**Kick-off: electric linear actuator to replace hydraulic cylinders**

Builders of farm, construction and solar machinery want to take small hydraulic cylinders off their hatches, spreaders and tilting frames. We will sell them an electric linear actuator that pushes and pulls between two pins. Plan for 100,000 a year on our own lines, with dedicated tooling.

The machines fix these points:
- 500 mm between pins when retracted, and 300 mm of stroke.
- 12 mm clevis pins at both ends. The cheeks are 31 mm apart and reach 14 mm round the pin; the clevis floor is 20 mm from the pin's centre.
- The casing must be settable round the rod's axis in 30 degree steps, to clear each frame.
- 24 V within 10 %, reversed by the host, with 15 A available in steady running.

Targets:
- Move 6,800 N in both directions, with no side load. Hold 8,800 N either way with the power off.
- Full stroke at full load within 30 s, running two minutes in every ten.
- The brackets bear 12,000 N, and a jam must not load them beyond that.
- Stop unaided at both ends, report position in steps of 0.2 mm or finer, and have no more than 2 mm of end play.
- If the supply fails, one person must be able to move the loaded rod with a common hand tool.
- Casing section within 165 x 85 mm; mass up to 7 kg.
- IP66, -30 to 65 °C, and a 400 mm drop.
- A torn lead must be replaceable without opening the sealed casing.

Our plant and regular suppliers cover casting, forging, pressing, cold forming, extrusion, welding, machining, grinding, gear cutting, heat treatment, spring winding, moulding in plastic, rubber and metal powder, coating, and electronics assembly.

The designer's answer:

**What the load asks for**

Three forces matter: 6,800 N moving, 8,800 N held at rest, and the 12,000 N bracket limit. A 300 mm stroke in 30 s means 10 mm/s, or 68 W at the rod. The pins leave 500 - 300 = 200 mm for everything that doesn't stroke.

**1. The motor lies beside the screw**

In line, a 100 mm motor would push the retracted pin distance past 600 mm. Beside the screw, 73 mm away, it gives a casing of 148 x 76 mm.

**2. A fast screw, with a brake of its own**

- A single-start Tr16 x 4 would hold by itself at friction 0.12. At 10 mm/s it needs 10.4 N m at 150 rpm, or 163 W.
- Three starts, with a 12 mm lead, need 6,800 N x 7 mm x tan(15.3° + 7.1°) = 19.6 N m at 50 rpm, or 103 W.

I take three starts for less heat. Its lead angle exceeds the friction angle, so the load can drive it back and a brake is needed.

**3. Thrust stays out of the castings**

The screw bears on a QJ203 four-point bearing (C0 21 kN) inside the steel rear mount, which is also the eye. A C45 cap nut retains the bearing.

- Screw ends: M10 lock nuts at 24 N m give about 12 kN, or 207 MPa on 58 mm².
- Rod: 28 mm stainless tube. Its thread's mouth leaves 121 mm², so 8,800 N gives 73 MPa.
- Screw in compression: π² x 210,000 x 858 / 353² = 14.3 kN on the 11.5 mm root, against 8.8 kN held and 10.4 kN in a jam at low screw friction.

The bronze nut has 36 mm of thread and bears at 9 MPa. Two acetal shoes key it in the tube.

**4. A reduction of 46 in two places**

A worm at this ratio would lose about half the power. Instead, a sun drives two planets on a fixed carrier, and they turn a ring: 40/10 x 46/12 = 15.3. Two spur meshes to the screw add 3.01.

The screw's 20 N m becomes 7.6 N m at the clutch and 0.53 N m at the motor, which gives 0.58 N m at 2,900 rpm. The 1.3 kg motor is screwed to a plate at one end. A rubber ring supports the other, so a drop doesn't leave it hanging.

**5. A ball clutch guards the brackets**

A current limit in the host wouldn't absorb the rotor's momentum. Eight 6 mm balls sit in pierced plates under 400 N of disc springs. They slip at 2 x 400 x tan 33.5° x 19 mm = 10 N m, or about 9,200 N at the rod. Both hard stops sit on the screw, so a run past a switch puts no thrust into casing or brackets.

**6. A spring that grips when the load drives**

An electromagnetic brake would need current to release it, or a second release by hand before the crank could turn. A coil of 2 mm wire presses outward in a hardened 42 mm bore. The motor's claw closes its legs and frees it; the load spreads them and locks it. It holds about 11 N m at friction 0.08, against 4 N m from 8,800 N.

A 6 mm hexagon key fits the same claw behind a screw plug, at 4 mm of rod per turn.

**7. Stopping and reporting position**

One board lies between motor and tube. Near each end the nut, or the jam ring on it, moves a steel strip and a slide, whose cam opens one of two series switches. They are rated 14 A DC against 10.3 A. A diode across each lets the rod back away.

A ten-pole magnet on the intermediate gear gives 20 counts per 3.3 mm, or 0.165 mm each. Two short leads join the motor to the board. The host's power and signal leads plug into sealed sockets under a screwed cover, outside the sealed space.

**8. Keeping water out while the rod pumps air**

The rod displaces 185 cm³ per stroke, so a membrane vent lets the casing breathe. Gaskets 1 mm thick are squeezed to 0.8 mm by metal lands round the screws, which also carry the preload. A lip seal with a wiper closes the rod.

**Making it at 100,000 a year**

- Housing, rear cover, front cap, motor plate and carrier: die-cast A380 with draft. The housing and cover have 0.5 mm on their joint faces for milling; slides form the gaps behind the housing's horns.
- Outer tube: extruded 6063-T6. One section gives keyways, screw ports, strip channel and a dovetail.
- External gears: hobbed 16MnCr5. Each compound wheel is pressed onto its pinion, because the hob must run out past the smaller teeth.
- Ring wheel: 42CrMo4, broached into a chip groove.
- Lead screw: quenched and tempered 42CrMo4, its three starts cut in light passes.
- Rear mount, front eye, sleeves, stop collar, mount nut, retainer, jam ring, clutch shaft and brake insert: turned steel. The drive nut is turned bronze, and the rod is threaded stainless tube.
- Gaskets are moulded, springs coiled, and the switch strip is stamped.
- Clutch plates and ball ring: stamped and hardened. The clutch cap is drawn, then staked under load.
- Driving claw: metal injection moulded, with hexagon, fingers and socket in one.
- Pins and axle: cold headed, hardened and ground.
- Shoes, bush, tip guide, slide and spring case: moulded acetal. The cable cover is PA6-GF30.
- Bought: motor, bearing, bushes, balls, disc springs, switches, connectors, seal, vent and screws.

**Assembly, mostly along the rod's axis**

1. Screw the tube to the housing from inside.
2. Stack the clutch and stake its cap.
3. Join carrier, planets and plate. Turn the motor's sun into mesh, fit the screws, then add clutch and board.
4. Slide this unit in from the rear and screw it down.
5. Build screw, nut, rod and eye. Set the eye's angle, lock it with the jam ring, and slide the set in from the front. Add strip screw and stop sleeve from the rear, then bush, seal and cap from the front.
6. From the rear, fit intermediate gear, screw gear, bearing and mount, then the brake.
7. Index the mount, close the cover, and fit mount nut, plug, vent and cable cover.

For service, the plug gives access to the crank, one screw frees the leads, and six screws and the mount's nut free the cover.

**Check against the brief**

- Stroke and pin distance: met, 300 and 500 mm.
- Clevises: met. The eyes are 25 and 28 mm wide and swing within 17.8 mm; the mount's nut starts 16 mm from the pin.
- 30 degree steps: met at assembly, with 12 index holes in the mount and the front eye locked to match. A later change means opening the unit.
- 6,800 N: to be tested. The motor has only 9 % in hand, and cold grease will use some of it. If its drag at -30 °C takes more than the 0.05 N m left, a stronger motor is needed.
- Holding 8,800 N: to be tested; calculated margin 2.7.
- 30 s: to be tested with the full load. By calculation it takes 24 s at 24 V and 27 s at 21.6 V.
- Duty: to be tested. 72 W lost for two minutes warms the motor by about 14 K.
- 15 A: met, 10.3 A.
- 12,000 N: to be tested when the motor drives. By calculation a jam sees about 9,200 N, or 10,400 N if screw friction falls to 0.08, and higher friction on the balls adds to both. Missed for the hand crank, which acts beyond the clutch; its torque must be limited to 10 N m. Before release, the cover must be deepened behind the claw to take a slipping coupling set to that torque, so that any 6 mm key will do. The model still has the shallower cover and no slipping coupling.
- Stopping at the ends: met. The unloaded motor coasts 1.9 mm past a switch, and the hard stops lie 3 mm past it.
- Position: met, 0.165 mm.
- End play: met, about 1.4 mm. The brake's 68 degrees of lash makes 0.75 mm of it, the two pin holes 0.4, the nut 0.15, and bearing and teeth the rest.
- Hand operation: 75 turns at about 7.6 N m, plus the motor's drag; to be tested through the slipping coupling, which leaves 2.4 N m for that drag, cold grease and its own scatter.
- Section: met, 148 x 76 mm.
- Mass: met by estimate, 6.1 kg.
- IP66, temperature and drop: to be tested.
- Leads: met. One screw frees the cover over both plugs, outside the sealed space.

There are three weak spots, and all of them stay open. The brake works only while its legs stay within 25 degrees of closing and 45 of opening, so wear and sizes need control. If they opened further, a raised load would fall. Coiling, sizes and 0.1 mm of wear on the diameter take 19 of those 45 degrees, and an endurance test must show before release that wear can't use up the rest. The clutch's torque depends on ball friction, and is 8.8 N m without any. A friction angle of 7.4° instead of 3.5°, with screw friction at 0.08, would bring a jam to 12,000 N, so it must be measured and the spring force or ball seats changed to suit. The carrier's cast posts see about 105 MPa in bending from the clutch pin when the clutch slips, with the planets' share on top, and need a fatigue test. First that share must be worked out, and the posts thickened if the total is too much for A380.

design.py (build123d, millimetres) builds the pieces and their assembly, and ends with product, the parts list, where each made piece names the folder of its shop programs. Its other words: bodies: what moves as one, the first standing still; joins: how the copies of a body hold; joints: a tree, each at 0 in the pose drawn; after: joints that move first; stops: copies that meet at the end of a range; couples: gears, screws, belts and cables; followers: pushed along until they touch; springs: their two ends; cables: drawn only; order: each copy with the way it comes from, and how far; show: about six seconds of the product at work; stands: false if it is held, hung or bolted down; mounted: what a wall, door or bench holds; window: a spring in windows of both bodies; part_of: the larger machine; carries: the load of its use; yearly: how many are made in a year; spec: the ratings, loads, sizes and flows of such a product; drives: what moves each axis; tools: tool points with their payload; tolerances: datums, sizes and fits that matter, by piece. Part 1 of 3:

FILE: design.py
"""Heavy-duty electric linear actuator: 24 V, 6,800 N, 300 mm stroke, ratio 46, lead 12.

Every piece is drawn with Z along the rod, X toward the motor and Y across the flat sides.
A name that ends in _AT is a station: millimetres along the rod from the rear pin.
The castings and the board's fittings share that pin as their origin.
"""

import functools
import math
from collections import namedtuple

from build123d import *


# Main sizes
STROKE = 300  # from one end switch to the other
OVERTRAVEL = 3  # from there to a hard stop; the unloaded motor coasts 1.9
PINS = 500  # pin distance, retracted
OUT = 4.5
MOTOR_X = 73  # from the screw's axis to the motor's
PIN_HOLE = 12.2  # both eyes, for 12 mm clevis pins

# Casing
HALF = 38  # half width at the joint
TOP, LOW = 38.5, 36.5  # the ends of the section, beyond the motor's axis and the screw's
FULLNESS, FRONT_FULLNESS = 1.08, 0.85  # weight of the conic corners, at the joint and at the front
WALL = 2.8
BACK_AT, BAND_AT, JOINT_AT, GEARBOX_AT, FRONT_AT = 22, 48, 59.1, 90, 247
GASKET, GASKET_FITTED = 1, 0.8
RIM_AT = JOINT_AT + GASKET_FITTED
OUTER_DRAFT, INNER_DRAFT, BOSS_DRAFT, ROOM_DRAFT = 0.55, 0.75, 0.5, 0.7
CROWN, FRONT_WALL, FRONT_EDGE = 64, 5, 2.5
GEARBOX_WALL, RIB_FLANK = 6, 50
UNDERSIDE = [(20.7, 10), (22.8, 13), (22.8, 23), (24.8, 39)]  # (x, y) of the face over the tube
FLOOR = [(24.8, 23), (27.6, 39)]  # the same inside
NOTCH_R, GEARBOX_CROWN, GEARBOX_EDGE = 8, 3.5, 2
HORN_ROOT_AT, HORN_TIP_AT, HORN_SLANT, HORN_GAP = 209, 228, 6, 0.55
COVER_SCREWS = [(x, side * y) for x, y in ((-25, 26), (50.5, 33.5), (99, 26.5)) for side in (1, -1)]
DOWELS = [(12, 34), (12, -34)]
HORN_POCKET, HORN_POCKET_AT = [(16, 27.4), (23.6, 27.4), (23.6, 29.7), (20, 29.5)], 221
PLATE_SCREWS = [(35.5, 31.2), (35.5, -31.2)]
BOSS_R, PLATE_BOSS_R, RECESS_R, RECESS_AT = 3.7, 2.9, 3.3, 49.5
LAND_R, PAD_R = 2.5, 3.9  # metal round the screws of cover and tube takes their preload and sets the gaskets' squeeze
COVER_THREAD_L, DOWEL_D, DOWEL_L, PLATE_CORE = 7.5, 3, 12, (2.7, 8)
DOWEL_SEATS = (2.98, 3.02)  # reamed: tight in the housing, a slip fit in the cover
LEAD_IN = 0.7  # cast at the mouths that O-rings enter
FACING = 0.5  # cast on the joint faces and milled off
DOME = [(BAND_AT, 0), (38, 7), (29, 17), (BACK_AT, 28.5)]  # (station, inset)
DOME_INSIDE = [(49.5, 3.1), (40, 9.3), (31.4, 18.8), (25, 29.5)]
PEAR, PEAR_EDGE, PEAR_DRAFT = [((0, 0), 31.5), ((35, 22), 14.5), ((53, 0), 9)], 3, 2  # (centre, radius) of the raised boss's three rounds
TICKS, TICK_R, TICK = 12, 20.5, (3.6, 1.6, 0.4)  # index marks round the mount
LABEL, LABEL_AT, LABEL_X, LABEL_T = (58, 61), 201.5, 60, 0.15

# Cable entry
SOCKETS, SOCKET_D = [(40, 21), (40, -21)], 14
POCKET, POCKET_AT, SOCKET_WALL_AT = (19, 60), 234, 228
LID_T, LID_NOTCH, LID = 2, 13, [(69, 19), (56, 32), (20, 32), (12.5, 28.8), (12.5, 24.5), (27.5, 24.5)]
LID_SCREW, LID_BOSS_AT, LID_PLAY, LID_SLOT = (40, 0), 242, 0.35, 10
KEEPER_AT, KEEPER_R, KEEPER_T, KEEPER_L = 239, 5.4, 1.5, 6  # a wall under each slot bears on the 14 mm collar of a cable's plug
VENT, VENT_D, VENT_T, VENT_HOLE = (44.5, 9.5), 8, 0.3, 3  # the rod moves 185 cm3 of air

# Outer tube and front cap
TUBE_FLATS, TUBE_BORE, RIB_PITCH, RIB_R = 40, 34, 34, 5.25
DOVETAIL = (24, 13, 10.6)  # top from the axis, width there, width at its root
KEYWAY, KEYWAY_R = (24, 34.2), 1.2
CHANNEL = (18.4, 8.6)  # for the switch strip
TUBE_AT, TUBE_END_AT, TUBE_PLAY = 88, 463, 0.2
TUBE_FLOOR_AT = TUBE_AT - GASKET_FITTED
TUBE_SCREWS = [(a * RIB_PITCH / 2, b * RIB_PITCH / 2) for a in (1, -1) for b in (1, -1)]
CAP_AT, CAP_L, CAP_EDGE_L, CAP_SEAT_L, CAP_DOVETAIL_L = TUBE_END_AT + GASKET_FITTED, 12, 9, 8, 3
ROD_D, SEAL_D, SEAL_L, BUSH_FLANGE_L, BUSH_L = 28, 35.5, 5, 2.4, 10
SEAL_SEAT_L, WIPER_L, WIPER_D, TUBE_PORT, TUBE_THREAD_L, WALL_HOLE = 7.3, 8, 30.8, 4.2, 18, 36
TUBE_L, DOWEL_DEPTH = TUBE_END_AT - TUBE_AT, 7.5
CAP_MOUTH_D, BUSH_COLLAR_L = 36.5, 1  # the bush's collar is trapped between the tube and the cone of the cap's mouth
CAP_BORE = [(CAP_MOUTH_D / 2, 0), (SEAL_D / 2, 1), (SEAL_D / 2, SEAL_SEAT_L), (WIPER_D / 2, SEAL_SEAT_L), (WIPER_D / 2, CAP_L)]
GUIDE_BUSH = [(ROD_D / 2 + 0.22, 0, 0.5), (TUBE_BORE / 2 - 0.2, 0, 0.5), (TUBE_BORE / 2 - 0.1, BUSH_L), (CAP_MOUTH_D / 2 - 0.2, BUSH_L), (CAP_MOUTH_D / 2 - 0.15, BUSH_L + BUSH_COLLAR_L),
              (SEAL_D / 2 - 0.05, BUSH_L + BUSH_COLLAR_L + 0.8), (SEAL_D / 2 - 0.06, BUSH_L + BUSH_FLANGE_L), (ROD_D / 2 + 0.1, BUSH_L + BUSH_FLANGE_L)]  # tightest beside the seal

# Gears: all teeth, the clutch's balls, the thrust bearing, the screw and the keyways run in lithium grease with MoS2, and the brake in a plain one, both for -30 to 65 C
Gear = namedtuple("Gear", "module teeth shift helix", defaults=(0, 0))
PLANET_Y = 17
HELIX = math.degrees(math.acos(15 / PLANET_Y))  # brings the first stage to the planets' centres
SUN, PLANET_WHEEL = Gear(0.6, 10, 0.3, HELIX), Gear(0.6, 40, -0.3, -HELIX)
PLANET_PINION, RING = Gear(1, 12, 0.3), Gear(1, 46, 0.3)
DRIVE_GEAR, IDLER_WHEEL = Gear(1.25, 35), Gear(1.25, 29)
IDLER_PINION, SCREW_GEAR = Gear(1.5, 11, 0.4), Gear(1.5, 40, -0.4)
BACKLASH = 0.06  # of the module, off each wheel's teeth
PLANET_BUSH, IDLER_BUSH, FLANGE_T = (5, 7, 8, 10), (8, 10, 9.5, 15), 1  # bore, seat, length, flange
BUSH_LEAD_IN, BUSH_JOINT = 0.6, 0.18  # of the idler's bush, as sold to ISO 3547


def polar(r, degrees):
    return r * math.cos(math.radians(degrees)), r * math.sin(math.radians(degrees))


def slope(degrees):
    return math.tan(math.radians(degrees))


def pitch_r(gear):
    return gear.module * gear.teeth / 2 / math.cos(math.radians(gear.helix))


def tip_r(gear):
    return pitch_r(gear) + gear.module * (1 + gear.shift)


def ring(inner, outer, length, inside=0.3, outside=0.3):
    """Profile of a chamfered ring, by its diameters. A profile is a list of (r, z) or (r, z, chamfer)."""
    return [(inner / 2, 0, inside), (outer / 2, 0, outside), (outer / 2, length, outside), (inner / 2, length, inside)]


TO_SCREW, TO_MOTOR = pitch_r(IDLER_PINION) + pitch_r(SCREW_GEAR), pitch_r(IDLER_WHEEL) + pitch_r(DRIVE_GEAR)
IDLER_X = (MOTOR_X**2 + TO_SCREW**2 - TO_MOTOR**2) / (2 * MOTOR_X)
IDLER = (IDLER_X, math.sqrt(TO_SCREW**2 - IDLER_X**2))

# Lead screw Tr16 x 12 P4, with its gear and bearing
SCREW_D, SCREW_ROOT, PITCH, STARTS, CREST, FLANK = 16, 11.5, 4, 3, 1.4, 15
LEAD = PITCH * STARTS
SCREW_AT, BEARING_AT, SCREW_GEAR_AT, STOP_SLEEVE_AT, LAND_AT, THREAD_AT, REAR_STOP_AT = 18.5, 35.5, 51.5, 69.5, 72.5, 84.5, 91.3
BEARING, BEARING_SHOULDERS, THRUST_WASHER, TIP_WASHER = (17, 40, 12), (23, 33.6), (10.5, 25, 4), (10.5, 20, 2)  # QJ203, DIN 7349, ISO 7089
JOURNAL_D, JOURNAL_FLATS, JOURNAL_FILLET, FLAT_RUN_OUT, END_THREAD, HUB_D = 12, 10.1, 0.8, 1, (10, 1.5), 19.5
LAND_L, LAND_CONE_L, NECK_D, TIP_THREAD_L = 3, 4, 11.4, 15.5  # a plain land takes the push, and the thread runs out in a neck
STOP_COLLAR_D, STOP_COLLAR_T, TIP_GUIDE_BORE, TIP_GUIDE_L = 22.6, 3.5, 15, 5
NUT_AT, NUT_L, NUT_HEAD_L, NUT_MINOR, NUT_MAJOR, NUT_PLAY = REAR_STOP_AT + OVERTRAVEL, 49, 28, 12.3, 16.5, 0.15
FRONT_STOP_AT, STOP_COLLAR_L = NUT_AT + NUT_L + STROKE + OVERTRAVEL, STOP_COLLAR_T + TIP_GUIDE_L + 0.2
TIP_WASHER_AT = FRONT_STOP_AT + STOP_COLLAR_L
JOURNAL_START, FLATS_END, LAND_START, THREAD_START, THREAD_END, TIP_END = (s - SCREW_AT for s in (BEARING_AT + 2, STOP_SLEEVE_AT + 0.2, LAND_AT, THREAD_AT, FRONT_STOP_AT, TIP_WASHER_AT - 0.5))
SCREW_L, JOURNAL_R, TIP_R, END_R = TIP_END + TIP_THREAD_L, JOURNAL_D / 2 - 0.02, NECK_D / 2 - 0.02, END_THREAD[0] / 2
SCREW_JOURNAL = [(0, 0), (END_R, 0, 1), (END_R, JOURNAL_START - 1.7), (JOURNAL_R, JOURNAL_START), (JOURNAL_R, LAND_START), (SCREW_D / 2, LAND_START, 0.2)]
SCREW_NECK = [(SCREW_D / 2, LAND_START + LAND_L), (NECK_D / 2, LAND_START + LAND_L + LAND_CONE_L), (NECK_D / 2, THREAD_START)]
SCREW_TIP = [(TIP_R, THREAD_END), (TIP_R, TIP_END, 0.2), (END_R, TIP_END), (END_R, SCREW_L, 1), (0, SCREW_L)]
SCREW_GEAR_W, SCREW_GEAR_L, SCREW_GEAR_HOLES = 8, STOP_SLEEVE_AT - SCREW_GEAR_AT, (6, 18.5, 10)  # lightening holes: count, radius, diameter
SCREW_GEAR_BLANK = [(JOURNAL_FLATS / 2, 0), (tip_r(SCREW_GEAR), 0, 0.4), (tip_r(SCREW_GEAR), SCREW_GEAR_W, 0.4), (HUB_D / 2, SCREW_GEAR_W, 0.8), (HUB_D / 2, SCREW_GEAR_L, 0.5), (JOURNAL_FLATS / 2, SCREW_GEAR_L)]
SLEEVE_AT, SLEEVE_SEAT_D, SLEEVE_SEAT_L = BEARING_AT + 0.3, BEARING[0] + 0.011, BEARING[2] - 0.3  # the middle of an m5 seat
SLEEVE = [(JOURNAL_D / 2, 0, 0.3), (SLEEVE_SEAT_D / 2, 0, 0.4), (SLEEVE_SEAT_D / 2, SLEEVE_SEAT_L), (BEARING_SHOULDERS[0] / 2, SLEEVE_SEAT_L),
          (BEARING_SHOULDERS[0] / 2, SCREW_GEAR_AT - SLEEVE_AT, 0.4), (JOURNAL_D / 2, SCREW_GEAR_AT - SLEEVE_AT, 0.4)]
# Both hard stops sit on the screw, so that the clutch's 9,200 N stays out of the casing
STOP_SLEEVE_L, STOP_SLEEVE_FLOOR = REAR_STOP_AT - STOP_SLEEVE_AT, LAND_AT - STOP_SLEEVE_AT
STOP_SLEEVE = [(JOURNAL_D / 2, 0, 0.3), (HUB_D / 2, 0, 0.4), (HUB_D / 2, STOP_SLEEVE_L, 0.2), (SCREW_D / 2 + 0.2, STOP_SLEEVE_L, 0.2), (SCREW_D / 2 + 0.2, STOP_SLEEVE_FLOOR), (JOURNAL_D / 2, STOP_SLEEVE_FLOOR, JOURNAL_FILLET)]
STOP_COLLAR = [(NECK_D / 2, 0, 0.3), (STOP_COLLAR_D / 2, 0, 0.4), (STOP_COLLAR_D / 2, STOP_COLLAR_T, 0.3), (TIP_GUIDE_BORE / 2, STOP_COLLAR_T), (TIP_GUIDE_BORE / 2, STOP_COLLAR_L, 0.4), (NECK_D / 2, STOP_COLLAR_L, 0.3)]
TIP_GUIDE = [(TIP_GUIDE_BORE / 2 + 0.15, 0, 0.3), (11.8, 0, 0.6), (11.75, TIP_GUIDE_L), (TIP_GUIDE_BORE / 2 + 0.1, TIP_GUIDE_L)]

# Rear mount
EYE_D, EYE_AT, MOUNT_THREAD, MOUNT_NECK_D, MOUNT_SEAT_AT, MOUNT_FLANGE_D, CUP_THREAD = 25, -12.5, (28, 1), 29, 27, 46, (48, 1)
MOUNT_THREAD_AT, CUP_THREAD_AT, CUP_END_AT = 15, 39.5, BEARING_AT + BEARING[2] - 0.3
MOUNT_RELIEF, MOUNT_GROOVE = (26.4, BACK_AT - 1.6, 2), (26.6, BACK_AT + 1.8, 2)  # diameter, station, width
INDEX_HOLES, INDEX_DEPTH = (12, 19.2, 3.2), 4  # 30 degree steps: count, radius, diameter
WASHER_ROOM, LOCK_NUT_ROOM = 26.4, 20
INDEX_PEG, CROSS_WALL_X = (INDEX_HOLES[1], 0), 29.3
REAR_MOUNT = [(0, EYE_AT), (EYE_D / 2, EYE_AT, 1), (EYE_D / 2, MOUNT_THREAD_AT), (MOUNT_THREAD[0] / 2, MOUNT_THREAD_AT, 0.7), (MOUNT_THREAD[0] / 2, BACK_AT + 0.2), (MOUNT_NECK_D / 2 - 0.03, BACK_AT + 1),
              (MOUNT_NECK_D / 2 - 0.03, MOUNT_SEAT_AT), (MOUNT_FLANGE_D / 2, MOUNT_SEAT_AT, 0.5), (MOUNT_FLANGE_D / 2, CUP_THREAD_AT - 0.3), (CUP_THREAD[0] / 2, CUP_THREAD_AT + 0.7), (CUP_THREAD[0] / 2, CUP_END_AT, 0.7),
              (BEARING[1] / 2, CUP_END_AT, 0.5), (BEARING[1] / 2, BEARING_AT), (BEARING_SHOULDERS[1] / 2, BEARING_AT), (BEARING_SHOULDERS[1] / 2, BEARING_AT - 0.8), (WASHER_ROOM / 2, BEARING_AT - 0.8),
              (WASHER_ROOM / 2, BEARING_AT - 4.7), (LOCK_NUT_ROOM / 2, BEARING_AT - 4.7), (LOCK_NUT_ROOM / 2, SCREW_AT - 1.5), (0, SCREW_AT - 1.5 - 0.3 * LOCK_NUT_ROOM)]
MOUNT_NUT_AF, MOUNT_NUT_L = 35, 6
MOUNT_NUT = [(MOUNT_THREAD[0] / 2, 0), (MOUNT_NUT_AF / 2 - 0.5, 0), (20.3, 1.5), (20.3, MOUNT_NUT_L - 1.5), (MOUNT_NUT_AF / 2 - 0.5, MOUNT_NUT_L), (MOUNT_THREAD[0] / 2, MOUNT_NUT_L)]
RETAINER_DEPTH, RETAINER_L, RETAINER_D = 9, 12.5, 54
RETAINER_RELIEF = (48.4, RETAINER_DEPTH - 2, 2)
RETAINER = [(CUP_THREAD[0] / 2, 0), (RETAINER_D / 2, 0, 0.5), (RETAINER_D / 2, RETAINER_L, 0.5), (BEARING_SHOULDERS[1] / 2, RETAINER_L, 0.3), (BEARING_SHOULDERS[1] / 2, RETAINER_DEPTH), (CUP_THREAD[0] / 2, RETAINER_DEPTH)]

# Nut, rod and front eye, at their retracted stations
ROD_BORE, ROD_THREAD, ROD_END_AT, SPIGOT_L, FRONT_EYE_END = 24, (25, 1), 484, 13, 14
NUT_RELIEF, NUT_MOUTH, NUT_TRAPEZOID_L = (23.4, NUT_HEAD_L, 2), 17, 36  # nine pitches bear, at 9 MPa
NUT_LOBE_R, NUT_LOBE_W, NUT_BLEND, NUT_BLANK_R = 15.8, 11, 5.3, 16.9
JAM_RING_L, JAM_NOTCHES = 5, (4, 5, 1.5, 3)  # for a hook spanner: count, width, depth, length
ROD_AT = NUT_AT + NUT_HEAD_L + NUT_RELIEF[2] + JAM_RING_L
ROD_L, ROD_THREAD_L, ROD_MOUTH = ROD_END_AT - ROD_AT, 19, 3.2
NUT = [(NUT_MINOR / 2, 0), (NUT_BLANK_R, 0, 0.5), (NUT_BLANK_R, NUT_HEAD_L, 0.5), (ROD_THREAD[0] / 2, NUT_HEAD_L), (ROD_THREAD[0] / 2, NUT_L, 0.7), (NUT_MOUTH / 2, NUT_L, 0.3),
       (NUT_MOUTH / 2, NUT_TRAPEZOID_L), (NUT_MINOR / 2, NUT_TRAPEZOID_L)]
JAM_RING = [(ROD_THREAD[0] / 2, 0), (NUT_LOBE_R, 0, 0.3), (NUT_LOBE_R, JAM_RING_L, 0.3), (ROD_THREAD[0] / 2, JAM_RING_L)]
SHOE_PLAY, SHOE_WALL, SHOE_EDGE, SHOE_L, SHOE_PEG = 0.15, 2.5, 11, NUT_HEAD_L - 1, (4, 3)  # each shoe bears 750 N on 85 mm2
SHOE_W, SHOE_TOP = KEYWAY[0] - 2 * SHOE_PLAY, KEYWAY[1] / 2 - SHOE_PLAY
NUT_RIB_W, NUT_RIB_TOP = SHOE_W - 2 * SHOE_WALL, SHOE_TOP - SHOE_WALL
NUT_MAGNET = (6, 3, NUT_HEAD_L / 2)  # for reed switches on the tube
MAGNET_X = NUT_MAGNET[1] + 0.4 - NUT_LOBE_R
ROD = [(ROD_THREAD[0] / 2, 0), (ROD_D / 2, 0, 0.3), (ROD_D / 2, ROD_L, 0.4), (ROD_THREAD[0] / 2 + 0.05, ROD_L, 0.3), (ROD_THREAD[0] / 2 + 0.05, ROD_L - ROD_MOUTH), (ROD_THREAD[0] / 2, ROD_L - ROD_MOUTH),
       (ROD_THREAD[0] / 2, ROD_L - ROD_THREAD_L), (ROD_BORE / 2, ROD_L - ROD_THREAD_L), (ROD_BORE / 2, ROD_THREAD_L), (ROD_THREAD[0] / 2, ROD_THREAD_L)]
SHOULDER = ROD_END_AT - PINS  # the front eye's origin is its pin
EYE_GROOVE = (22.7, SHOULDER - 2.5, 2.5)
EYE_RECESS = (16.5, 11)  # for the screw's tip and its lock nut: diameter, depth
FRONT_EYE = [(0, SHOULDER - SPIGOT_L), (ROD_THREAD[0] / 2, SHOULDER - SPIGOT_L, 0.7), (ROD_THREAD[0] / 2, SHOULDER), (ROD_D / 2, SHOULDER, 0.3), (ROD_D / 2, FRONT_EYE_END, 3), (0, FRONT_EYE_END)]

# Motor, plate and first stage
MOTOR_AT, MOTOR_D, MOTOR_L, MOTOR_SHAFT_D, MOTOR_PILOT, MOTOR_SCREW_X = 121.7, 63, 100, 8, (22, 3), 18
MOTOR_RING, MOTOR_RING_SEAT, MOTOR_RING_AT = (30, 6), 40, MOTOR_AT + MOTOR_L + 3.3
PLATE_T, PLATE_R, PLATE_LUG_L = 5, 33.4, 4
PLATE_AT = MOTOR_AT - PLATE_T
BOARD_X, BOARD_T, BOARD_NOTCH, SEAT_STOCK = 38.6, 1.6, (-24, 6.4), 0.6  # the board's face toward the motor lies on a milled seat
PLATE_EARS = [(58, -28), (45, -28), (41, -34.1), (30.5, -34.1), (30.5, BOARD_NOTCH[0] + SEAT_STOCK), (BOARD_X - SEAT_STOCK, BOARD_NOTCH[0] + SEAT_STOCK), (BOARD_X - SEAT_STOCK, BOARD_NOTCH[1] - SEAT_STOCK),
              (28, BOARD_NOTCH[1] - SEAT_STOCK), (28, 25), (30.5, 34.1), (41, 34.1), (45, 28), (58, 28)]  # as cast
CARRIER_AT, CARRIER_R, CARRIER_HALF, CARRIER_WALL, CARRIER_BOSS_L, CARRIER_GAP, CARRIER_POST, CARRIER_EAR = 90, 21.3, 11.8, 4, 11.5, 6.5, 13.6, 4
CARRIER_L = PLATE_AT - CARRIER_AT
PLANET_AT, PLANET_WHEEL_AT, PLANET_W = CARRIER_AT + CARRIER_WALL + 0.2 + FLANGE_T, 103, 9
PLANET_HOLE, PLANET_MOUTH = 4.98, 5.6  # reamed: a slip fit in the plate, on which the pins locate the carrier; tight and countersunk in the carrier
PLANET_PIN_L, PLANET_JOURNAL_D, PLANET_SEAT_D = 30, PLANET_BUSH[0] - 0.04, PLANET_HOLE + 0.03  # the journal keeps its play where the wheel's press fit closes the bush
PLANET_PIN = [(0, 0), (PLANET_SEAT_D / 2, 0, 0.3), (PLANET_SEAT_D / 2, CARRIER_WALL - 0.3), (PLANET_JOURNAL_D / 2, CARRIER_WALL), (PLANET_JOURNAL_D / 2, PLANET_PIN_L, 0.5), (0, PLANET_PIN_L)]
PLANET_TEETH_L, PLANET_L, PLANET_HUB = PLANET_WHEEL_AT - PLANET_AT, PLATE_AT - 0.2 - FLANGE_T - PLANET_AT, 10
SUN_AT, SUN_W, SUN_SHANK = PLANET_WHEEL_AT - 0.5, PLANET_W + 1, (5, 11)
SUN_LEAD = 2 * math.pi * pitch_r(SUN) / slope(HELIX)
SUN_BLANK = [(0, 0), (tip_r(SUN), 0, 0.3), (tip_r(SUN), SUN_W), (SUN_SHANK[0] / 2 + 0.01, SUN_W), (SUN_SHANK[0] / 2 + 0.01, SUN_W + SUN_SHANK[1], 0.4), (0, SUN_W + SUN_SHANK[1])]
PLANET_WHEEL_BLANK = ring(PLANET_HUB, 2 * tip_r(PLANET_WHEEL), PLANET_W)
PLANET_PINION_BLANK = [(PLANET_BUSH[1] / 2, 0, 0.3), (tip_r(PLANET_PINION), 0, 0.3), (tip_r(PLANET_PINION), PLANET_TEETH_L), (PLANET_HUB / 2 + 0.015, PLANET_TEETH_L), (PLANET_HUB / 2 + 0.015, PLANET_L, 0.4), (PLANET_BUSH[1] / 2, PLANET_L, 0.3)]

# Overload clutch: 2 x 400 N x tan(30 + 3.5 deg) x 19 mm = 10 N m, and 8.7 without any friction, against 7.6 N m at the rated load
RING_AT, WEB_AT, WEB_T, RING_END_AT, RING_D, SKIRT_BORE, RING_HUB_D, RING_TIP_R = 76.5, 85.5, 4, 102.5, 57, 51, 16, 22.45
RING_L, WEB, RING_TEETH = RING_END_AT - RING_AT, WEB_AT - RING_AT, WEB_AT + WEB_T + 3 - RING_AT
CHIP_GROOVE, STAKE_GROOVE = (50, WEB + WEB_T, 3), (RING_D - 2, RING_TEETH - 0.5, 3)  # diameter, place, width
CLUTCH_BUSH, CLUTCH_WASHER, CLUTCH_PIN_AT = (10, 12, 12), (5.3, 15, 1), 56.3
RING_BLANK = [(CLUTCH_BUSH[1] / 2, 1, 0.4), (RING_HUB_D / 2, 1), (RING_HUB_D / 2, WEB), (SKIRT_BORE / 2, WEB), (SKIRT_BORE / 2, 0), (RING_D / 2, 0, 0.5), (RING_D / 2, RING_L, 0.5),
              (RING_TIP_R, RING_L, 0.3), (RING_TIP_R, WEB + WEB_T), (CLUTCH_BUSH[1] / 2, WEB + WEB_T, 0.4)]
LUGS, LUG_W, CLUTCH_PLATE, BALLS, BALL_D, BALL_R, DIMPLE_D, BALL_RING = 4, 8, (26, 50.5, 1.5), 8, 6, 19, 3, (50, 2.5)
BALL_PLACES = [polar(BALL_R, 360 * (k + 0.5) / BALLS) for k in range(BALLS)]
BALL_SEAT = math.sqrt(BALL_D**2 - DIMPLE_D**2) / 2
BALL_AT = WEB_AT - CLUTCH_PLATE[2] - BALL_SEAT
REAR_PLATE_AT = BALL_AT - BALL_SEAT - CLUTCH_PLATE[2]
DISCS, DISC, DISC_FITTED = 4, (25.4, 50, 0.9), 1.45  # 2.1 high unloaded, and near the top of their curve: 0.2 on the stack is 3 % of the force; diameters of DIN 2093
CUP_T, CUP_BEND, CUP_HOLE = 1, 3, 27
CUP_AT = REAR_PLATE_AT - DISCS * DISC_FITTED - CUP_T
CUP_L = RING_AT + STAKE_GROOVE[1] + STAKE_GROOVE[2] - 0.2 - CUP_AT
SHAFT_AT, SHAFT_NOSE_D, SHAFT_D, SHAFT_FLATS, SHAFT_HEX, DRIVE_GEAR_AT, DRIVE_GEAR_W = 42, 22, 25, 22.2, 15.2, 57.5, 9.5
SHAFT_L, SHAFT_STEP, SHAFT_FLOOR = WEB_AT - 0.1 - SHAFT_AT, DRIVE_GEAR_AT + DRIVE_GEAR_W + 0.1 - SHAFT_AT, CLUTCH_PIN_AT + 0.1 - SHAFT_AT
SHAFT_CHAMBER = (18, SHAFT_FLOOR - 4.5, 4.5)
CLUTCH_SHAFT = [(SHAFT_HEX / 2, 0), (SHAFT_NOSE_D / 2 - 0.03, 0, 0.5), (SHAFT_NOSE_D / 2 - 0.03, SHAFT_STEP), (SHAFT_D / 2, SHAFT_STEP, 0.3), (SHAFT_D / 2, SHAFT_L, 0.3), (RING_HUB_D / 2 + 0.15, SHAFT_L, 0.4),
                (RING_HUB_D / 2 + 0.15, SHAFT_L - WEB + 0.7), (CLUTCH_BUSH[1] / 2, SHAFT_L - WEB + 0.7, 0.4), (CLUTCH_BUSH[1] / 2, SHAFT_FLOOR), (SHAFT_HEX / 2, SHAFT_FLOOR)]
CLUTCH_PIN_L, CLUTCH_PIN_THREAD_L = CARRIER_AT + CARRIER_BOSS_L - 0.5 - CLUTCH_PIN_AT, 10.5
PIN_COLLAR_D, PIN_COLLAR_T, PIN_COLLAR_AT = 14, 1.5, WEB_AT + WEB_T + 0.2  # it stops the press, and sets the clutch's end float
PIN_COLLAR, PIN_RECESS = PIN_COLLAR_AT - CLUTCH_PIN_AT, (PIN_COLLAR_D + 0.5, PIN_COLLAR_AT + PIN_COLLAR_T - CARRIER_AT)
CLUTCH_PIN = [(0, 0), (4.98, 0, 0.5), (4.98, PIN_COLLAR), (PIN_COLLAR_D / 2, PIN_COLLAR), (PIN_COLLAR_D / 2, PIN_COLLAR + PIN_COLLAR_T), (5.02, PIN_COLLAR + PIN_COLLAR_T), (5.02, CLUTCH_PIN_L, 0.5), (0, CLUTCH_PIN_L)]

# Wrap-spring brake and hand crank. The claw's fingers close the spring's legs and then drive the gear's jaws face to face; a jaw that the load turns spreads the legs.
# The legs may close by 25 degrees or open by 45 before either is lost: coiling and the sizes of wire and bore take 13 of these, and 0.1 of wear takes 6.
# The coil drags with 0.4 N m; at friction 0.08 it holds 11 N m, against 4 N m from 8,800 N on the rod.
INSERT_AT, INSERT_D, INSERT_BORE, INSERT_L, INSERT_FLOOR, INSERT_MOUTH, SLEEVE_END_AT = 35, 48, 42, 21.7, 3.2, 38, 56.5
INSERT_STEP, INSERT_LUG_W = (44.6, 2.2), 5  # two lugs in the cover stand in a slot across this step
INSERT_R, INSERT_SEAT_AT = INSERT_D / 2 - 0.025, INSERT_AT + INSERT_STEP[1]
BRAKE_INSERT = [(INSERT_MOUTH / 2, 0), (INSERT_STEP[0] / 2, 0, 0.4), (INSERT_STEP[0] / 2, INSERT_STEP[1]), (INSERT_R, INSERT_STEP[1], 0.6), (INSERT_R, INSERT_L, 0.3), (INSERT_BORE / 2, INSERT_L, 0.6),
                (INSERT_BORE / 2, INSERT_FLOOR + 0.5), (INSERT_BORE / 2 - 0.5, INSERT_FLOOR), (INSERT_MOUTH / 2, INSERT_FLOOR)]
BRAKE_WIRE, BRAKE_PITCH, BRAKE_TURNS, BRAKE_BEND, LEG_ANGLE, LEG_TIP, BRAKE_AT = 2, 2.4, 7, 3, 45, 11.8, 39.3
CLAW_AT, CLAW_R, CLAW_FLANGE, CLAW_HUB_L, CLAW_L, CRANK_KEY = 35, 18.6, 3, 13.5, 21.5, 6.15
Jaws = namedtuple("Jaws", "inner outer middle half")  # radii, and degrees
JAWS, FINGERS, LEG_NOTCH = Jaws(SHAFT_NOSE_D / 2, 18.4, 0, 33), Jaws(11.5, 16.5, 90, 23), (2.5, 3.2)  # the notch in a tip takes a leg: depth, height
JAW_L, GEAR_SHOULDER_R, GEAR_SHOULDER_T = DRIVE_GEAR_AT - CLAW_AT - CLAW_FLANGE - 0.2, 20, 0.7
DRIVE_GEAR_RIM = ring(SHAFT_NOSE_D, 2 * tip_r(DRIVE_GEAR), DRIVE_GEAR_W, 0.4, 0.4)[1:]
DRIVE_GEAR_HUB = [(JAWS.inner, -JAW_L, 0.4), (JAWS.outer, -JAW_L, 0.5), (JAWS.outer, -GEAR_SHOULDER_T), (GEAR_SHOULDER_R, -GEAR_SHOULDER_T), (GEAR_SHOULDER_R, 0)]
PLUG_D, PLUG_SEAT_D, PLUG_SEAT_AT = 10, 14.5, BACK_AT + 4

# Intermediate gear
IDLER_AT, IDLER_TEETH_L, IDLER_WHEEL_W, IDLER_HUB, HALL_RING, AXLE_D, AXLE_AT = 50.5, 10, 6.8, 13, (12.5, 18, 6), 8, 38
IDLER_FLOAT = 0.4  # at each end
IDLER_BOSS_AT = IDLER_AT - FLANGE_T - IDLER_FLOAT
IDLER_STEP = IDLER_TEETH_L + IDLER_WHEEL_W + 0.2
IDLER_L = IDLER_STEP + HALL_RING[2] + 0.3
IDLER_PINION_BLANK = [(IDLER_BUSH[1] / 2, 0, 0.3), (tip_r(IDLER_PINION), 0, 0.4), (tip_r(IDLER_PINION), IDLER_TEETH_L), (IDLER_HUB / 2 + 0.02, IDLER_TEETH_L), (IDLER_HUB / 2 + 0.02, IDLER_STEP - 0.7),
                      (HALL_RING[0] / 2 - 0.05, IDLER_STEP), (HALL_RING[0] / 2 - 0.05, IDLER_L, 0.3), (IDLER_BUSH[1] / 2, IDLER_L, 0.3)]
IDLER_WHEEL_BLANK = ring(IDLER_HUB, 2 * tip_r(IDLER_WHEEL), IDLER_WHEEL_W, 0.4, 0.4)
AXLE_STEP, AXLE_SEAT, AXLE_L = IDLER_AT + IDLER_L + FLANGE_T + IDLER_FLOAT - AXLE_AT, PLATE_AT - PLATE_LUG_L - AXLE_AT, MOTOR_AT - 0.5 - AXLE_AT
AXLE = [(0, 0), (AXLE_D / 2 - 0.02, 0, 1), (AXLE_D / 2 - 0.02, AXLE_STEP), (5, AXLE_STEP), (5, AXLE_SEAT), (AXLE_D / 2 + 0.02, AXLE_SEAT), (AXLE_D / 2 + 0.02, AXLE_L, 0.5), (0, AXLE_L)]

# Board and end switches; places on the board are (station, y)
BOARD_END_AT = 218  # the sockets butt on this edge, and the board's two shoulders on the motor plate
BOARD = [(68.5, -23), (68.5, 4), (77, 4), (77, 5.6), (MOTOR_AT, 5.6), (MOTOR_AT, 26.5), (BOARD_END_AT, 26.5), (BOARD_END_AT, -26.5), (MOTOR_AT, -26.5), (MOTOR_AT, -23)]
BOARD_SCREWS, CASE_SCREWS = [(117, -12), (117, -19.5)], [(99.5, -6.3), (106.5, -6.3)]
SWITCHES, SWITCH, SWITCH_PLUNGER, SWITCH_FREE = [(149, 0), (185, 0)], (27.8, 15.9, 10.3), -6.3, 10.75  # V3 size
SWITCH_PEGS, SWITCH_PEG_D = [(11.1, -5.15), (-11.1, 5.15)], 3
SWITCH_PINS, SWITCH_PIN_D = {"COM": (9, 11), "NC": (-16.5, 4), "NO": (-16.5, -2.5)}, 1.6
SOCKET_L, SOCKET_PINS_AT, SOCKET_RING_AT = 18, 212, 231.5
SOCKET_PEGS, SOCKET_PEG_D = [(3.6, -3), (3.6, 3)], 1.5  # they take a pull off the soldered pins
POWER_PINS, SIGNAL_PINS = [(0, -2.9), (0, 2.9)], [(x, y) for x in (-1.27, 1.27) for y in (-2.54, 0, 2.54)]
MOTOR_PLUG, MOTOR_PLUG_PINS = (190, 21), [(0, -2.5), (0, 2.5)]
BOARD_PLUGS = [((SOCKET_PINS_AT, SOCKETS[0][1]), POWER_PINS, 2.2), ((SOCKET_PINS_AT, SOCKETS[1][1]), SIGNAL_PINS, 1), (MOTOR_PLUG, MOTOR_PLUG_PINS, 1.9)]  # place, pins, holes
SWITCH_HOLES = [(list(SWITCH_PINS.values()), SWITCH_PIN_D + 0.3), (SWITCH_PEGS, SWITCH_PEG_D + 0.1)]
LEADS_AT, LEADS_X, LEAD_D = 138, 43.5, 2.4
TRIP = 2.5  # the slide has come this far when a switch opens
SLIDE_END, RAIL_T, FINGER_T, FINGER_L, FINGER_TOP = TRIP + OVERTRAVEL + 1, 3.5, 2, 3, 42.9
WINDOW, SPRING_X, SPRING_D, SPRING_WIRE = (97, 111), 40.8, 4, 0.5
GUIDE_FINGERS = (140, 184)  # one beside each switch's plunger takes its push into the board
ARM_END_AT, DOG_LEG_AT, CAM_RISE, CAM_ANGLE = 188, 118, 2.3, 35
ARM_Y = -(SWITCH_FREE + 0.1 + RAIL_T / 2)
STRIP_T, STRIP_W, STRIP_X, STRIP_BEND, STRIP_SCREW_X, STRIP_LEG_END, STRIP_TAB_END = 1.2, 8, 17, 1, 13.4, 10.4, 14.3
STRIP_AT = NUT_AT + TRIP - STRIP_T
STRIP_L = ROD_AT - NUT_AT + STROKE - 2 * TRIP + 2 * STRIP_T
HOOK_AT, HOOK_T, NOSE_R, NOSE_BORE = STRIP_AT + STRIP_T - 22.6, 3, 3, 3.1
STRIP_PILOT, TIP_RELIEF = 2.2, (5, 3)  # for the strip's tapping screw, and for its tip in the nut
CASE_TOP, CASE_WALL = 44.2, 1.4


def level(z):
    return Plane.XY.offset(z)


def mirrored(points):
    """Points of the +Y half, followed by their mirror images."""
    return [*points, *((x, -y) for x, y in reversed(points))]


def chamfered(profile):
    """(r, z) points of a profile whose corners may carry a chamfer as a third value."""
    points = []
    for k, (r, z, *size) in enumerate(profile):
        for other in (profile[k - 1], profile[(k + 1) % len(profile)]) if size else ():
            share = size[0] / math.dist((r, z), other[:2])
            points.append((r + (other[0] - r) * share, z + (other[1] - z) * share))
        points += [] if size else [(r, z)]
    return points


def half_section(profile):
    with BuildSketch(Plane.XZ) as section:
        Polygon(*chamfered(profile), align=None)
    return section.sketch


def groove(size, inside=False):
    """Section of a turned groove of size (diameter, place, width)."""
    d, z, width = size
    far = 0 if inside else d / 2 + 5
    return half_section([(d / 2, z), (far, z), (far, z + width), (d / 2, z + width)])


def pillars(places, r, start, end, lean=0.0):
    """Round bosses or holes along Z, of radius r at start; they widen by lean degrees toward end."""
    plane = lambda x, y: Plane((x, y, start), x_dir=(1, 0, 0), z_dir=(0, 0, end - start))
    length = abs(end - start)
    return [Solid.make_cone(r, r + length * slope(lean), length, plane(*p)) if lean else Solid.make_cylinder(r, length, plane(*p)) for p in places]


def drilled(places, d, start, end):
    """Blind holes along Z, with the drill's point beyond end."""
    depth = abs(end - start)
    hole = Solid.revolve(half_section([(0, 0), (d / 2, 0), (d / 2, depth), (0, depth + 0.3 * d)]).face(), 360, Axis.Z)
    return [Plane((x, y, start), x_dir=(1, 0, 0), z_dir=(0, 0, end - start)) * hole for x, y in places]


def tapped(places, d, pitch, start, end):
    """Blind tapped holes: the thread to end, and the tap drill three pitches further."""
    return pillars(places, d / 2, start, end) + drilled(places, round(d - pitch, 1), start, end + math.copysign(3 * pitch, end - start))


def drafted(sketch, low, high, lean):
    """A straight loft of sketch(grow, z) from low to high; it grows by lean degrees on the way."""
    return Solid.make_loft([sketch(0, low).wire(), sketch(abs(high - low) * slope(lean), high).wire()], ruled=True)


def flanks(gear, tip, root, thinned):
    """(radius, half angle) along an involute flank, from the root up."""
    r, beta = pitch_r(gear), math.radians(gear.helix)
    alpha = math.atan(slope(20) / math.cos(beta))
    base, involute = r * math.cos(alpha), lambda a: math.tan(a) - a
    half = (gear.module * (math.pi / 2 + 2 * gear.shift * slope(20)) - thinned) / math.cos(beta) / (2 * r) + involute(alpha)
    start = max(base, root)
    radii = [start + (tip - start) * (k / 5) ** 1.5 for k in range(6)]
    return [(q, math.degrees(half - involute(math.acos(base / q)))) for q in radii]


def tooth_outline(gear, tip, root, thinned, blend):
    """A whole wheel, with a tooth on +X; blend rounds the roots."""
    flank, step, edges = flanks(gear, tip, root + blend, thinned), 360 / gear.teeth, []
    foot = min(flank[0][1] + math.degrees(0.8 * blend / root), 0.47 * step) if blend else flank[0][1]
    for k in range(gear.teeth):
        at = lambda r, angle: Vector(polar(r, k * step + angle))
        for side in (-1, 1):
            edges.append(Edge.make_spline([at(r, side * angle) for r, angle in flank]))
            if blend:
                edges.append(Edge.make_bezier(at(flank[0][0], side * flank[0][1]), at(root, side * flank[0][1]), at(root, side * foot)))
        edges.append(Edge.make_line(at(tip, -flank[-1][1]), at(tip, flank[-1][1])))
        edges.append(Edge.make_three_point_arc(at(root, foot), at(root, step / 2), at(root, step - foot)))
    return Face(Wire(edges))


def teeth(gear, middle, length):
    """What the hob leaves of a blank of that length; a tooth lies on +X at the height middle."""
    face = tooth_outline(gear, tip_r(gear) + 0.05, tip_r(gear) - 2.25 * gear.module, BACKLASH * gear.module, 0.3 * gear.module)
    twist = math.degrees(slope(gear.helix) / pitch_r(gear))
    face = Pos(0, 0, -1) * Rot(0, 0, -twist * (middle + 1)) * face
    return Solid.extrude_linear_with_rotation(face, (0, 0, -1), (0, 0, length + 2), twist * (length + 2)) if twist else Solid.extrude(face, (0, 0, length + 2))


def meshed(driver, at, turn, wheel, centre):
    """The turn that sets wheel into the teeth of driver."""
    way = math.degrees(math.atan2(centre[1] - at[1], centre[0] - at[0]))
    return way + 180 - (180 - (way - turn) * driver.teeth) / wheel.teeth


def threaded(major, minor, crest, start, end):
    """A right-hand trapezoidal thread from start to end; the middle of a crest lies on +X at z = 0."""
    step, rise = 360 / STARTS, 360 / LEAD
    half = lambda r: rise * (crest / 2 + (major / 2 - r) * slope(FLANK))
    radii, edges = [minor / 2 + (major - minor) / 2 * k / 4 for k in range(5)], []
    for k in range(STARTS):
        at = lambda r, angle: Vector(*polar(r, k * step + rise * start + angle), start)
        edges += [Edge.make_spline([at(r, side * half(r)) for r in radii]) for side in (-1, 1)]
        edges.append(Edge.make_three_point_arc(at(major / 2, -half(major / 2)), at(major / 2, 0), at(major / 2, half(major / 2))))
        edges.append(Edge.make_three_point_arc(at(minor / 2, half(minor / 2)), at(minor / 2, step / 2), at(minor / 2, step - half(minor / 2))))
    face, (turns, rest) = Face(Wire(edges)), divmod(end - start, LEAD)
    twisted = lambda length: Solid.extrude_linear_with_rotation(face, (0, 0, start), (0, 0, length), rise * length)
    turn = twisted(LEAD)
    lengths = [Pos(0, 0, k * LEAD) * turn for k in range(int(turns))] + ([Pos(0, 0, turns * LEAD) * twisted(rest)] if rest > 0.01 else [])
    sides = [f for piece in lengths for f in piece.faces() if f.geom_type != GeomType.PLANE]
    return Solid(Shell([face, *sides, lengths[-1].faces().filter_by(GeomType.PLANE).sort_by(Axis.Z)[-1]]))


def two_flats(d, flats):
    with BuildSketch() as section:
        Circle(d / 2)
        Rectangle(d, flats, mode=Mode.INTERSECT)
    return section.sketch


def hexagon(flats, z):
    with BuildSketch(level(z)) as section:
        RegularPolygon(flats / 2, 6, major_radius=False)
    return section.sketch


# Casing


def outline(inset, z):
    """The casing's section: two flats between full, rounded ends."""
    front = FULLNESS + (FRONT_FULLNESS - FULLNESS) * max(z - RIM_AT, 0) / (FRONT_AT - RIM_AT)
    with BuildSketch(level(z)) as section:
        with BuildLine():
            for y in (HALF - inset, inset - HALF):
                Line((0, y), (MOTOR_X, y))
                for axis, end, weight in ((0, inset - LOW, FULLNESS), (MOTOR_X, MOTOR_X + TOP - inset, front)):
                    Bezier((axis, y), (end, y), (end, 0), weights=[1, weight, 1])
        make_face()
    return section.sketch


def crowned(tip, radius=CROWN):
    """All that lies behind the crowned front: a barrel along the flats, a dome round the motor's axis."""
    with BuildPart() as nose:
        with BuildSketch(Plane.YZ.offset(MOTOR_X)) as side:
            with BuildLine():
                ThreePointArc((-radius, tip - radius), (0, tip), (radius, tip - radius))
                Polyline((radius, tip - radius), (radius, 0), (-radius, 0), (-radius, tip - radius))
            make_face()
        extrude(side.sketch, amount=2 * MOTOR_X, dir=(-1, 0, 0))
        revolve(side.sketch.face().split(Plane.XZ, Keep.TOP), Axis((MOTOR_X, 0, 0), (0, 0, 1)), 180)
    return nose.part


def tube_room(grow, z):
    """The opening between the horns, which cradle the tube's ribs."""
    gap = HORN_GAP + grow - (HORN_ROOT_AT - GEARBOX_AT) * slope(ROOM_DRAFT)
    side, rib, hook = TUBE_FLATS / 2 + gap, RIB_PITCH / 2 + RIB_R + gap, RIB_PITCH / 2 - RIB_R - gap
    with BuildSketch(level(z)) as room:
        Polygon(*mirrored([*((x + grow, y) for x, y in UNDERSIDE[:2]), (UNDERSIDE[2][0] + grow, rib), (hook + rib - side, rib), (hook, side), (-2 * LOW, side)]), align=None)
    return room.sketch


def notch(y, underside, back, radius, slant):
    """The gap between gear case and horn, seen from the side at y."""
    with BuildSketch(Plane.XZ.offset(-y)) as gap:
        run = (HORN_TIP_AT - HORN_ROOT_AT) / UNDERSIDE[2][0]
        Polygon((-2 * LOW, back), (underside, back), (underside, HORN_ROOT_AT + slant), (-2 * LOW, HORN_ROOT_AT + slant + run * (underside + 2 * LOW)), align=None)
        fillet(gap.vertices().sort_by_distance((underside, back))[0], radius)
    return gap.sketch


def horn_relief(grow, z):
    """What is cut away round the horns."""
    root, tip = (UNDERSIDE[3][0] + 0.5, HALF - 1 - grow), (0, TUBE_FLATS / 2 + 1.9 - grow)
    with BuildSketch(level(z)) as relief:
        with BuildLine():
            TangentArc(root, tip, tangent=(-1, -0.16))
            Polyline(tip, (0, 15), (-2 * LOW, 15), (-2 * LOW, 2 * HALF), (root[0], 2 * HALF), root)
        make_face()
    return relief.sketch


def lead_ins(places, d, mouth, way):
    """Cones at the mouths of bores that run from there along way, +1 or -1."""
    return pillars(places, d / 2 - LEAD_IN, mouth + 2 * way * LEAD_IN, mouth - 0.2 * way, 45)


def lid_outline(grow, z):
    with BuildSketch(level(z)) as lid:
        Polygon(*mirrored(LID), align=None)
        with Locations((MOTOR_X, 0)):
            Circle(LID_NOTCH, mode=Mode.SUBTRACT)
        fillet(lid.vertices(), 1.8)
        if grow:
            offset(amount=grow)
    return lid.sketch


def horn_pocket(grow, z):
    """Cores a horn out, under the cable cover."""
    with BuildSketch(level(z)) as pocket:
        add(Face(Wire.make_polygon(HORN_POCKET)))
        offset(amount=1.3 + grow)
    return pocket.sketch


def inward(place):
    """The direction from a place near the casing's wall toward its middle, in degrees."""
    return math.degrees(math.atan2(-place[1], min(max(place[0], 0), MOTOR_X) - place[0]))


def side_rib(centre, r, start):
    """A screw boss that runs along the wall, from start to the front."""
    with BuildPart() as rib:
        with BuildSketch(level(start)):
            with BuildLine():
                nose = CenterArc(centre, r, inward(centre) - RIB_FLANK, 2 * RIB_FLANK)
                Polyline(nose @ 1, nose @ 1 + (nose % 1) * 5 * r, nose @ 0 - (nose % 0) * 5 * r, nose @ 0)
            make_face()
        extrude(amount=FRONT_AT - start)
        draft(rib.faces().filter_by(Plane.XY, reverse=True), level(start), -BOSS_DRAFT)
    return rib.part


def both_sides(shape):
    return [shape, shape.mirror(Plane.XZ)]


def pocket_outline(grow, z):
    with BuildSketch(level(z)) as pocket:
        with Locations(LID_SCREW):
            RectangleRounded(POCKET[0] + 2 * grow, POCKET[1] + 2 * grow, 8 + grow)
    return pocket.sketch


def side_gap():
    """The gap behind a horn, which a slide of the die forms."""
    (x0, y0), (x1, y1) = UNDERSIDE[2:]
    inner, outer = notch(y0, x0, GEARBOX_AT, 0.3, 0), notch(y1, x1, GEARBOX_AT - GEARBOX_CROWN, NOTCH_R, HORN_SLANT)
    with BuildPart() as gap:
        loft([notch(y0 - 5, x0 - 0.1, GEARBOX_AT, 0.3, -5), inner], ruled=True)
        loft([inner, outer], ruled=True)
        extrude(outer, amount=HALF, dir=(0, 1, 0))
    return gap.part


@functools.cache
def housing_skin():
    with BuildPart() as side_cut:
        add([side_gap(), drafted(horn_relief, HORN_ROOT_AT - 1, FRONT_AT + 1, 1)])
    with BuildPart() as skin:
        add(drafted(outline, RIM_AT - FACING, FRONT_AT + 1, OUTER_DRAFT))
        add(crowned(FRONT_AT), mode=Mode.INTERSECT)
        fillet([e for e in skin.edges() if e.bounding_box().min.Z > FRONT_AT - CROWN / 3 and not (abs(e.center().Y) < 1 or e.geom_type == GeomType.CIRCLE)], FRONT_EDGE)
        add([*both_sides(side_cut.part), drafted(tube_room, GEARBOX_AT, FRONT_AT + 1, ROOM_DRAFT)], mode=Mode.SUBTRACT)
        rim = skin.edges().filter_by_position(Axis.Z, GEARBOX_AT - GEARBOX_WALL, GEARBOX_AT + NOTCH_R)
        fillet(rim.filter_by(lambda e: math.hypot(min((e @ 0.5).X, 0), (e @ 0.5).Y) > LOW - 1), GEARBOX_EDGE)
    return skin.part


def pear(inset, z):
    """The raised boss under the rear mount: round the bearing, out over the intermediate gear, and in to the plug."""
    circles = [(Vector(at), r - inset) for at, r in PEAR]
    turns = [180, *(math.degrees(math.atan2((b - a).Y, (b - a).X) + math.acos((r - q) / (b - a).length)) for (a, r), (b, q) in zip(circles, circles[1:])), 0]
    with BuildSketch(level(z)) as boss:
        with BuildLine() as edge:
            arcs = [CenterArc(at, r, first, last - first) for (at, r), first, last in zip(circles, turns, turns[1:])]
            for a, b in zip(arcs, arcs[1:]):
                Line(a @ 1, b @ 0)
            mirror(edge.line, Plane.XZ)
        make_face()
    return boss.sketch

def screw_recess(centre):
    """A notch round a cover screw's head, open toward the rim."""
    with BuildPart() as recess:
        with BuildSketch(level(RECESS_AT)):
            with Locations(Vector(centre) - Vector(polar(RECESS_R, inward(centre)))):
                SlotCenterToCenter(2 * RECESS_R, 2 * RECESS_R, rotation=inward(centre))
        extrude(amount=BACK_AT - RECESS_AT)
        draft(recess.faces().filter_by(Plane.XY, reverse=True), level(RECESS_AT), 1.2)
    return recess.part


@functools.cache
def cover_skin():
    with BuildPart() as boss:
        extrude(pear(0, BACK_AT), amount=BAND_AT + 1 - BACK_AT, dir=(0, 0, 1))
        draft(boss.faces().filter_by(Plane.XY, reverse=True), level(BACK_AT), -PEAR_DRAFT)
        fillet(boss.edges().group_by(Axis.Z)[0], PEAR_EDGE)
    with BuildPart() as skin:
        loft([outline(inset + 0.2, z) for z, inset in DOME])
        loft([outline(0.2, BAND_AT), outline(0, RIM_AT + FACING)], ruled=True)
        add(boss.part)
        add([screw_recess(p) for p in COVER_SCREWS], mode=Mode.SUBTRACT)
    return skin.part


def floor_block(grow, z):
    """The gear case's front wall, and the floor of the motor's room."""
    with BuildSketch(level(z)) as block:
        Polygon(*mirrored([*((x + grow, y) for x, y in FLOOR), (-2 * LOW, FLOOR[-1][1])]), align=None)
    return block.sketch


def pocket_back(grow, z):
    with BuildSketch(level(z)) as block:
        Rectangle(2 * (LID_SCREW[0] + POCKET[0] / 2 + WALL + grow), 3 * HALF)
    return block.sketch


def seat_web(grow, z):
    """Ties the motor's seat to the sockets' pocket."""
    with BuildSketch(level(z)) as web:
        with Locations((MOTOR_X - MOTOR_RING_SEAT / 2, 13.5)):
            Rectangle(6, 4 + 2 * grow)
    return web.sketch


@functools.cache
def housing_room():
    start = RIM_AT - 2 * FACING
    seat = MOTOR_RING_SEAT / 2
    with BuildPart() as room:
        add(drafted(lambda grow, z: outline(WALL + grow, z), start, FRONT_AT, INNER_DRAFT))
        add(crowned(FRONT_AT - FRONT_WALL, CROWN - FRONT_WALL), mode=Mode.INTERSECT)
        add(drafted(floor_block, GEARBOX_AT - GEARBOX_WALL, FRONT_AT, INNER_DRAFT), mode=Mode.SUBTRACT)
        add(drafted(pocket_back, POCKET_AT - WALL, FRONT_AT, 3), mode=Mode.SUBTRACT)
        add([side_rib(p, BOSS_R, start - 1) for p in COVER_SCREWS + DOWELS], mode=Mode.SUBTRACT)
        add([side_rib(p, PLATE_BOSS_R, MOTOR_AT) for p in PLATE_SCREWS], mode=Mode.SUBTRACT)
        add(pillars(SOCKETS, SOCKET_D / 2 + 2.4, SOCKET_WALL_AT, POCKET_AT, 3) + pillars([LID_SCREW], 4.5, SOCKET_WALL_AT, POCKET_AT, 3), mode=Mode.SUBTRACT)
        with Locations((MOTOR_X, 0, MOTOR_RING_AT - 2.5)):  # the seat of the motor's rubber ring
            add(Solid.revolve(half_section([(seat + 0.3, 0, 0.6), (seat + 3, 0), (seat + 4, 22), (seat - 3.4, 22), (seat - 2.6, 5.7), (seat, 5.7)]).face(), 360, Axis.Z), mode=Mode.SUBTRACT)
        add(both_sides(drafted(seat_web, POCKET_AT - WALL, FRONT_AT, 3)), mode=Mode.SUBTRACT)
        add(pillars(PLATE_SCREWS, PLATE_CORE[0] / 2 - 0.05, MOTOR_AT + PLATE_CORE[1], MOTOR_AT - 1, 1))  # cored for thread-forming screws
        add(lead_ins(SOCKETS, SOCKET_D - 0.2, SOCKET_WALL_AT, 1))
        add(pillars([(0, 0)], WALL_HOLE / 2, TUBE_FLOOR_AT, GEARBOX_AT - GEARBOX_WALL - 1, 3))
    return room.part


def tube_pocket():
    """It pilots the tube, which stands on four pads."""
    with BuildPart() as pocket:
        with BuildSketch(level(TUBE_FLOOR_AT)):
            add(tube_outline())
            offset(amount=TUBE_PLAY)
        extrude(amount=GEARBOX_AT - TUBE_FLOOR_AT, taper=-1)
        add(pillars(TUBE_SCREWS, PAD_R, TUBE_AT, TUBE_FLOOR_AT, 3), mode=Mode.SUBTRACT)
    return pocket.part


@functools.cache
def housing_outside():
    with BuildPart() as lid_seat:
        add(drafted(lid_outline, POCKET_AT - 2, FRONT_AT + 1, 1))
        add(crowned(FRONT_AT - LID_T), mode=Mode.SUBTRACT)
        add([drafted(pocket_outline, POCKET_AT, FRONT_AT, 2), *both_sides(drafted(horn_pocket, HORN_POCKET_AT, FRONT_AT, 2))])
        add(pillars([LID_SCREW], 4.5, LID_BOSS_AT, POCKET_AT - 1, 3), mode=Mode.SUBTRACT)
    with BuildPart() as outside:
        add(housing_skin())
        add([lid_seat.part, tube_pocket()], mode=Mode.SUBTRACT)
        add(pillars(SOCKETS, SOCKET_D / 2 - 0.7, SOCKET_WALL_AT, POCKET_AT + 1, 3), mode=Mode.SUBTRACT)
    return outside.part


@functools.cache
def housing_casting():
    with BuildPart() as casting:
        add(housing_outside())
        add(housing_room(), mode=Mode.SUBTRACT)
    return casting.part


def make_housing():
    with BuildPart() as housing:
        add(housing_casting())
        split(bisect_by=level(RIM_AT))
        add(tapped(COVER_SCREWS, 3, 0.5, RIM_AT, RIM_AT + COVER_THREAD_L) + drilled(DOWELS, DOWEL_SEATS[0], RIM_AT, RIM_AT + DOWEL_DEPTH), mode=Mode.SUBTRACT)
        add(pillars(TUBE_SCREWS, 5.5 / 2, GEARBOX_AT - GEARBOX_WALL, TUBE_AT) + pillars([VENT], VENT_HOLE / 2, POCKET_AT - WALL, POCKET_AT), mode=Mode.SUBTRACT)
        add(pillars(SOCKETS, SOCKET_D / 2, SOCKET_WALL_AT, POCKET_AT) + tapped([LID_SCREW], 4, 0.7, LID_BOSS_AT, POCKET_AT), mode=Mode.SUBTRACT)
    return housing.part
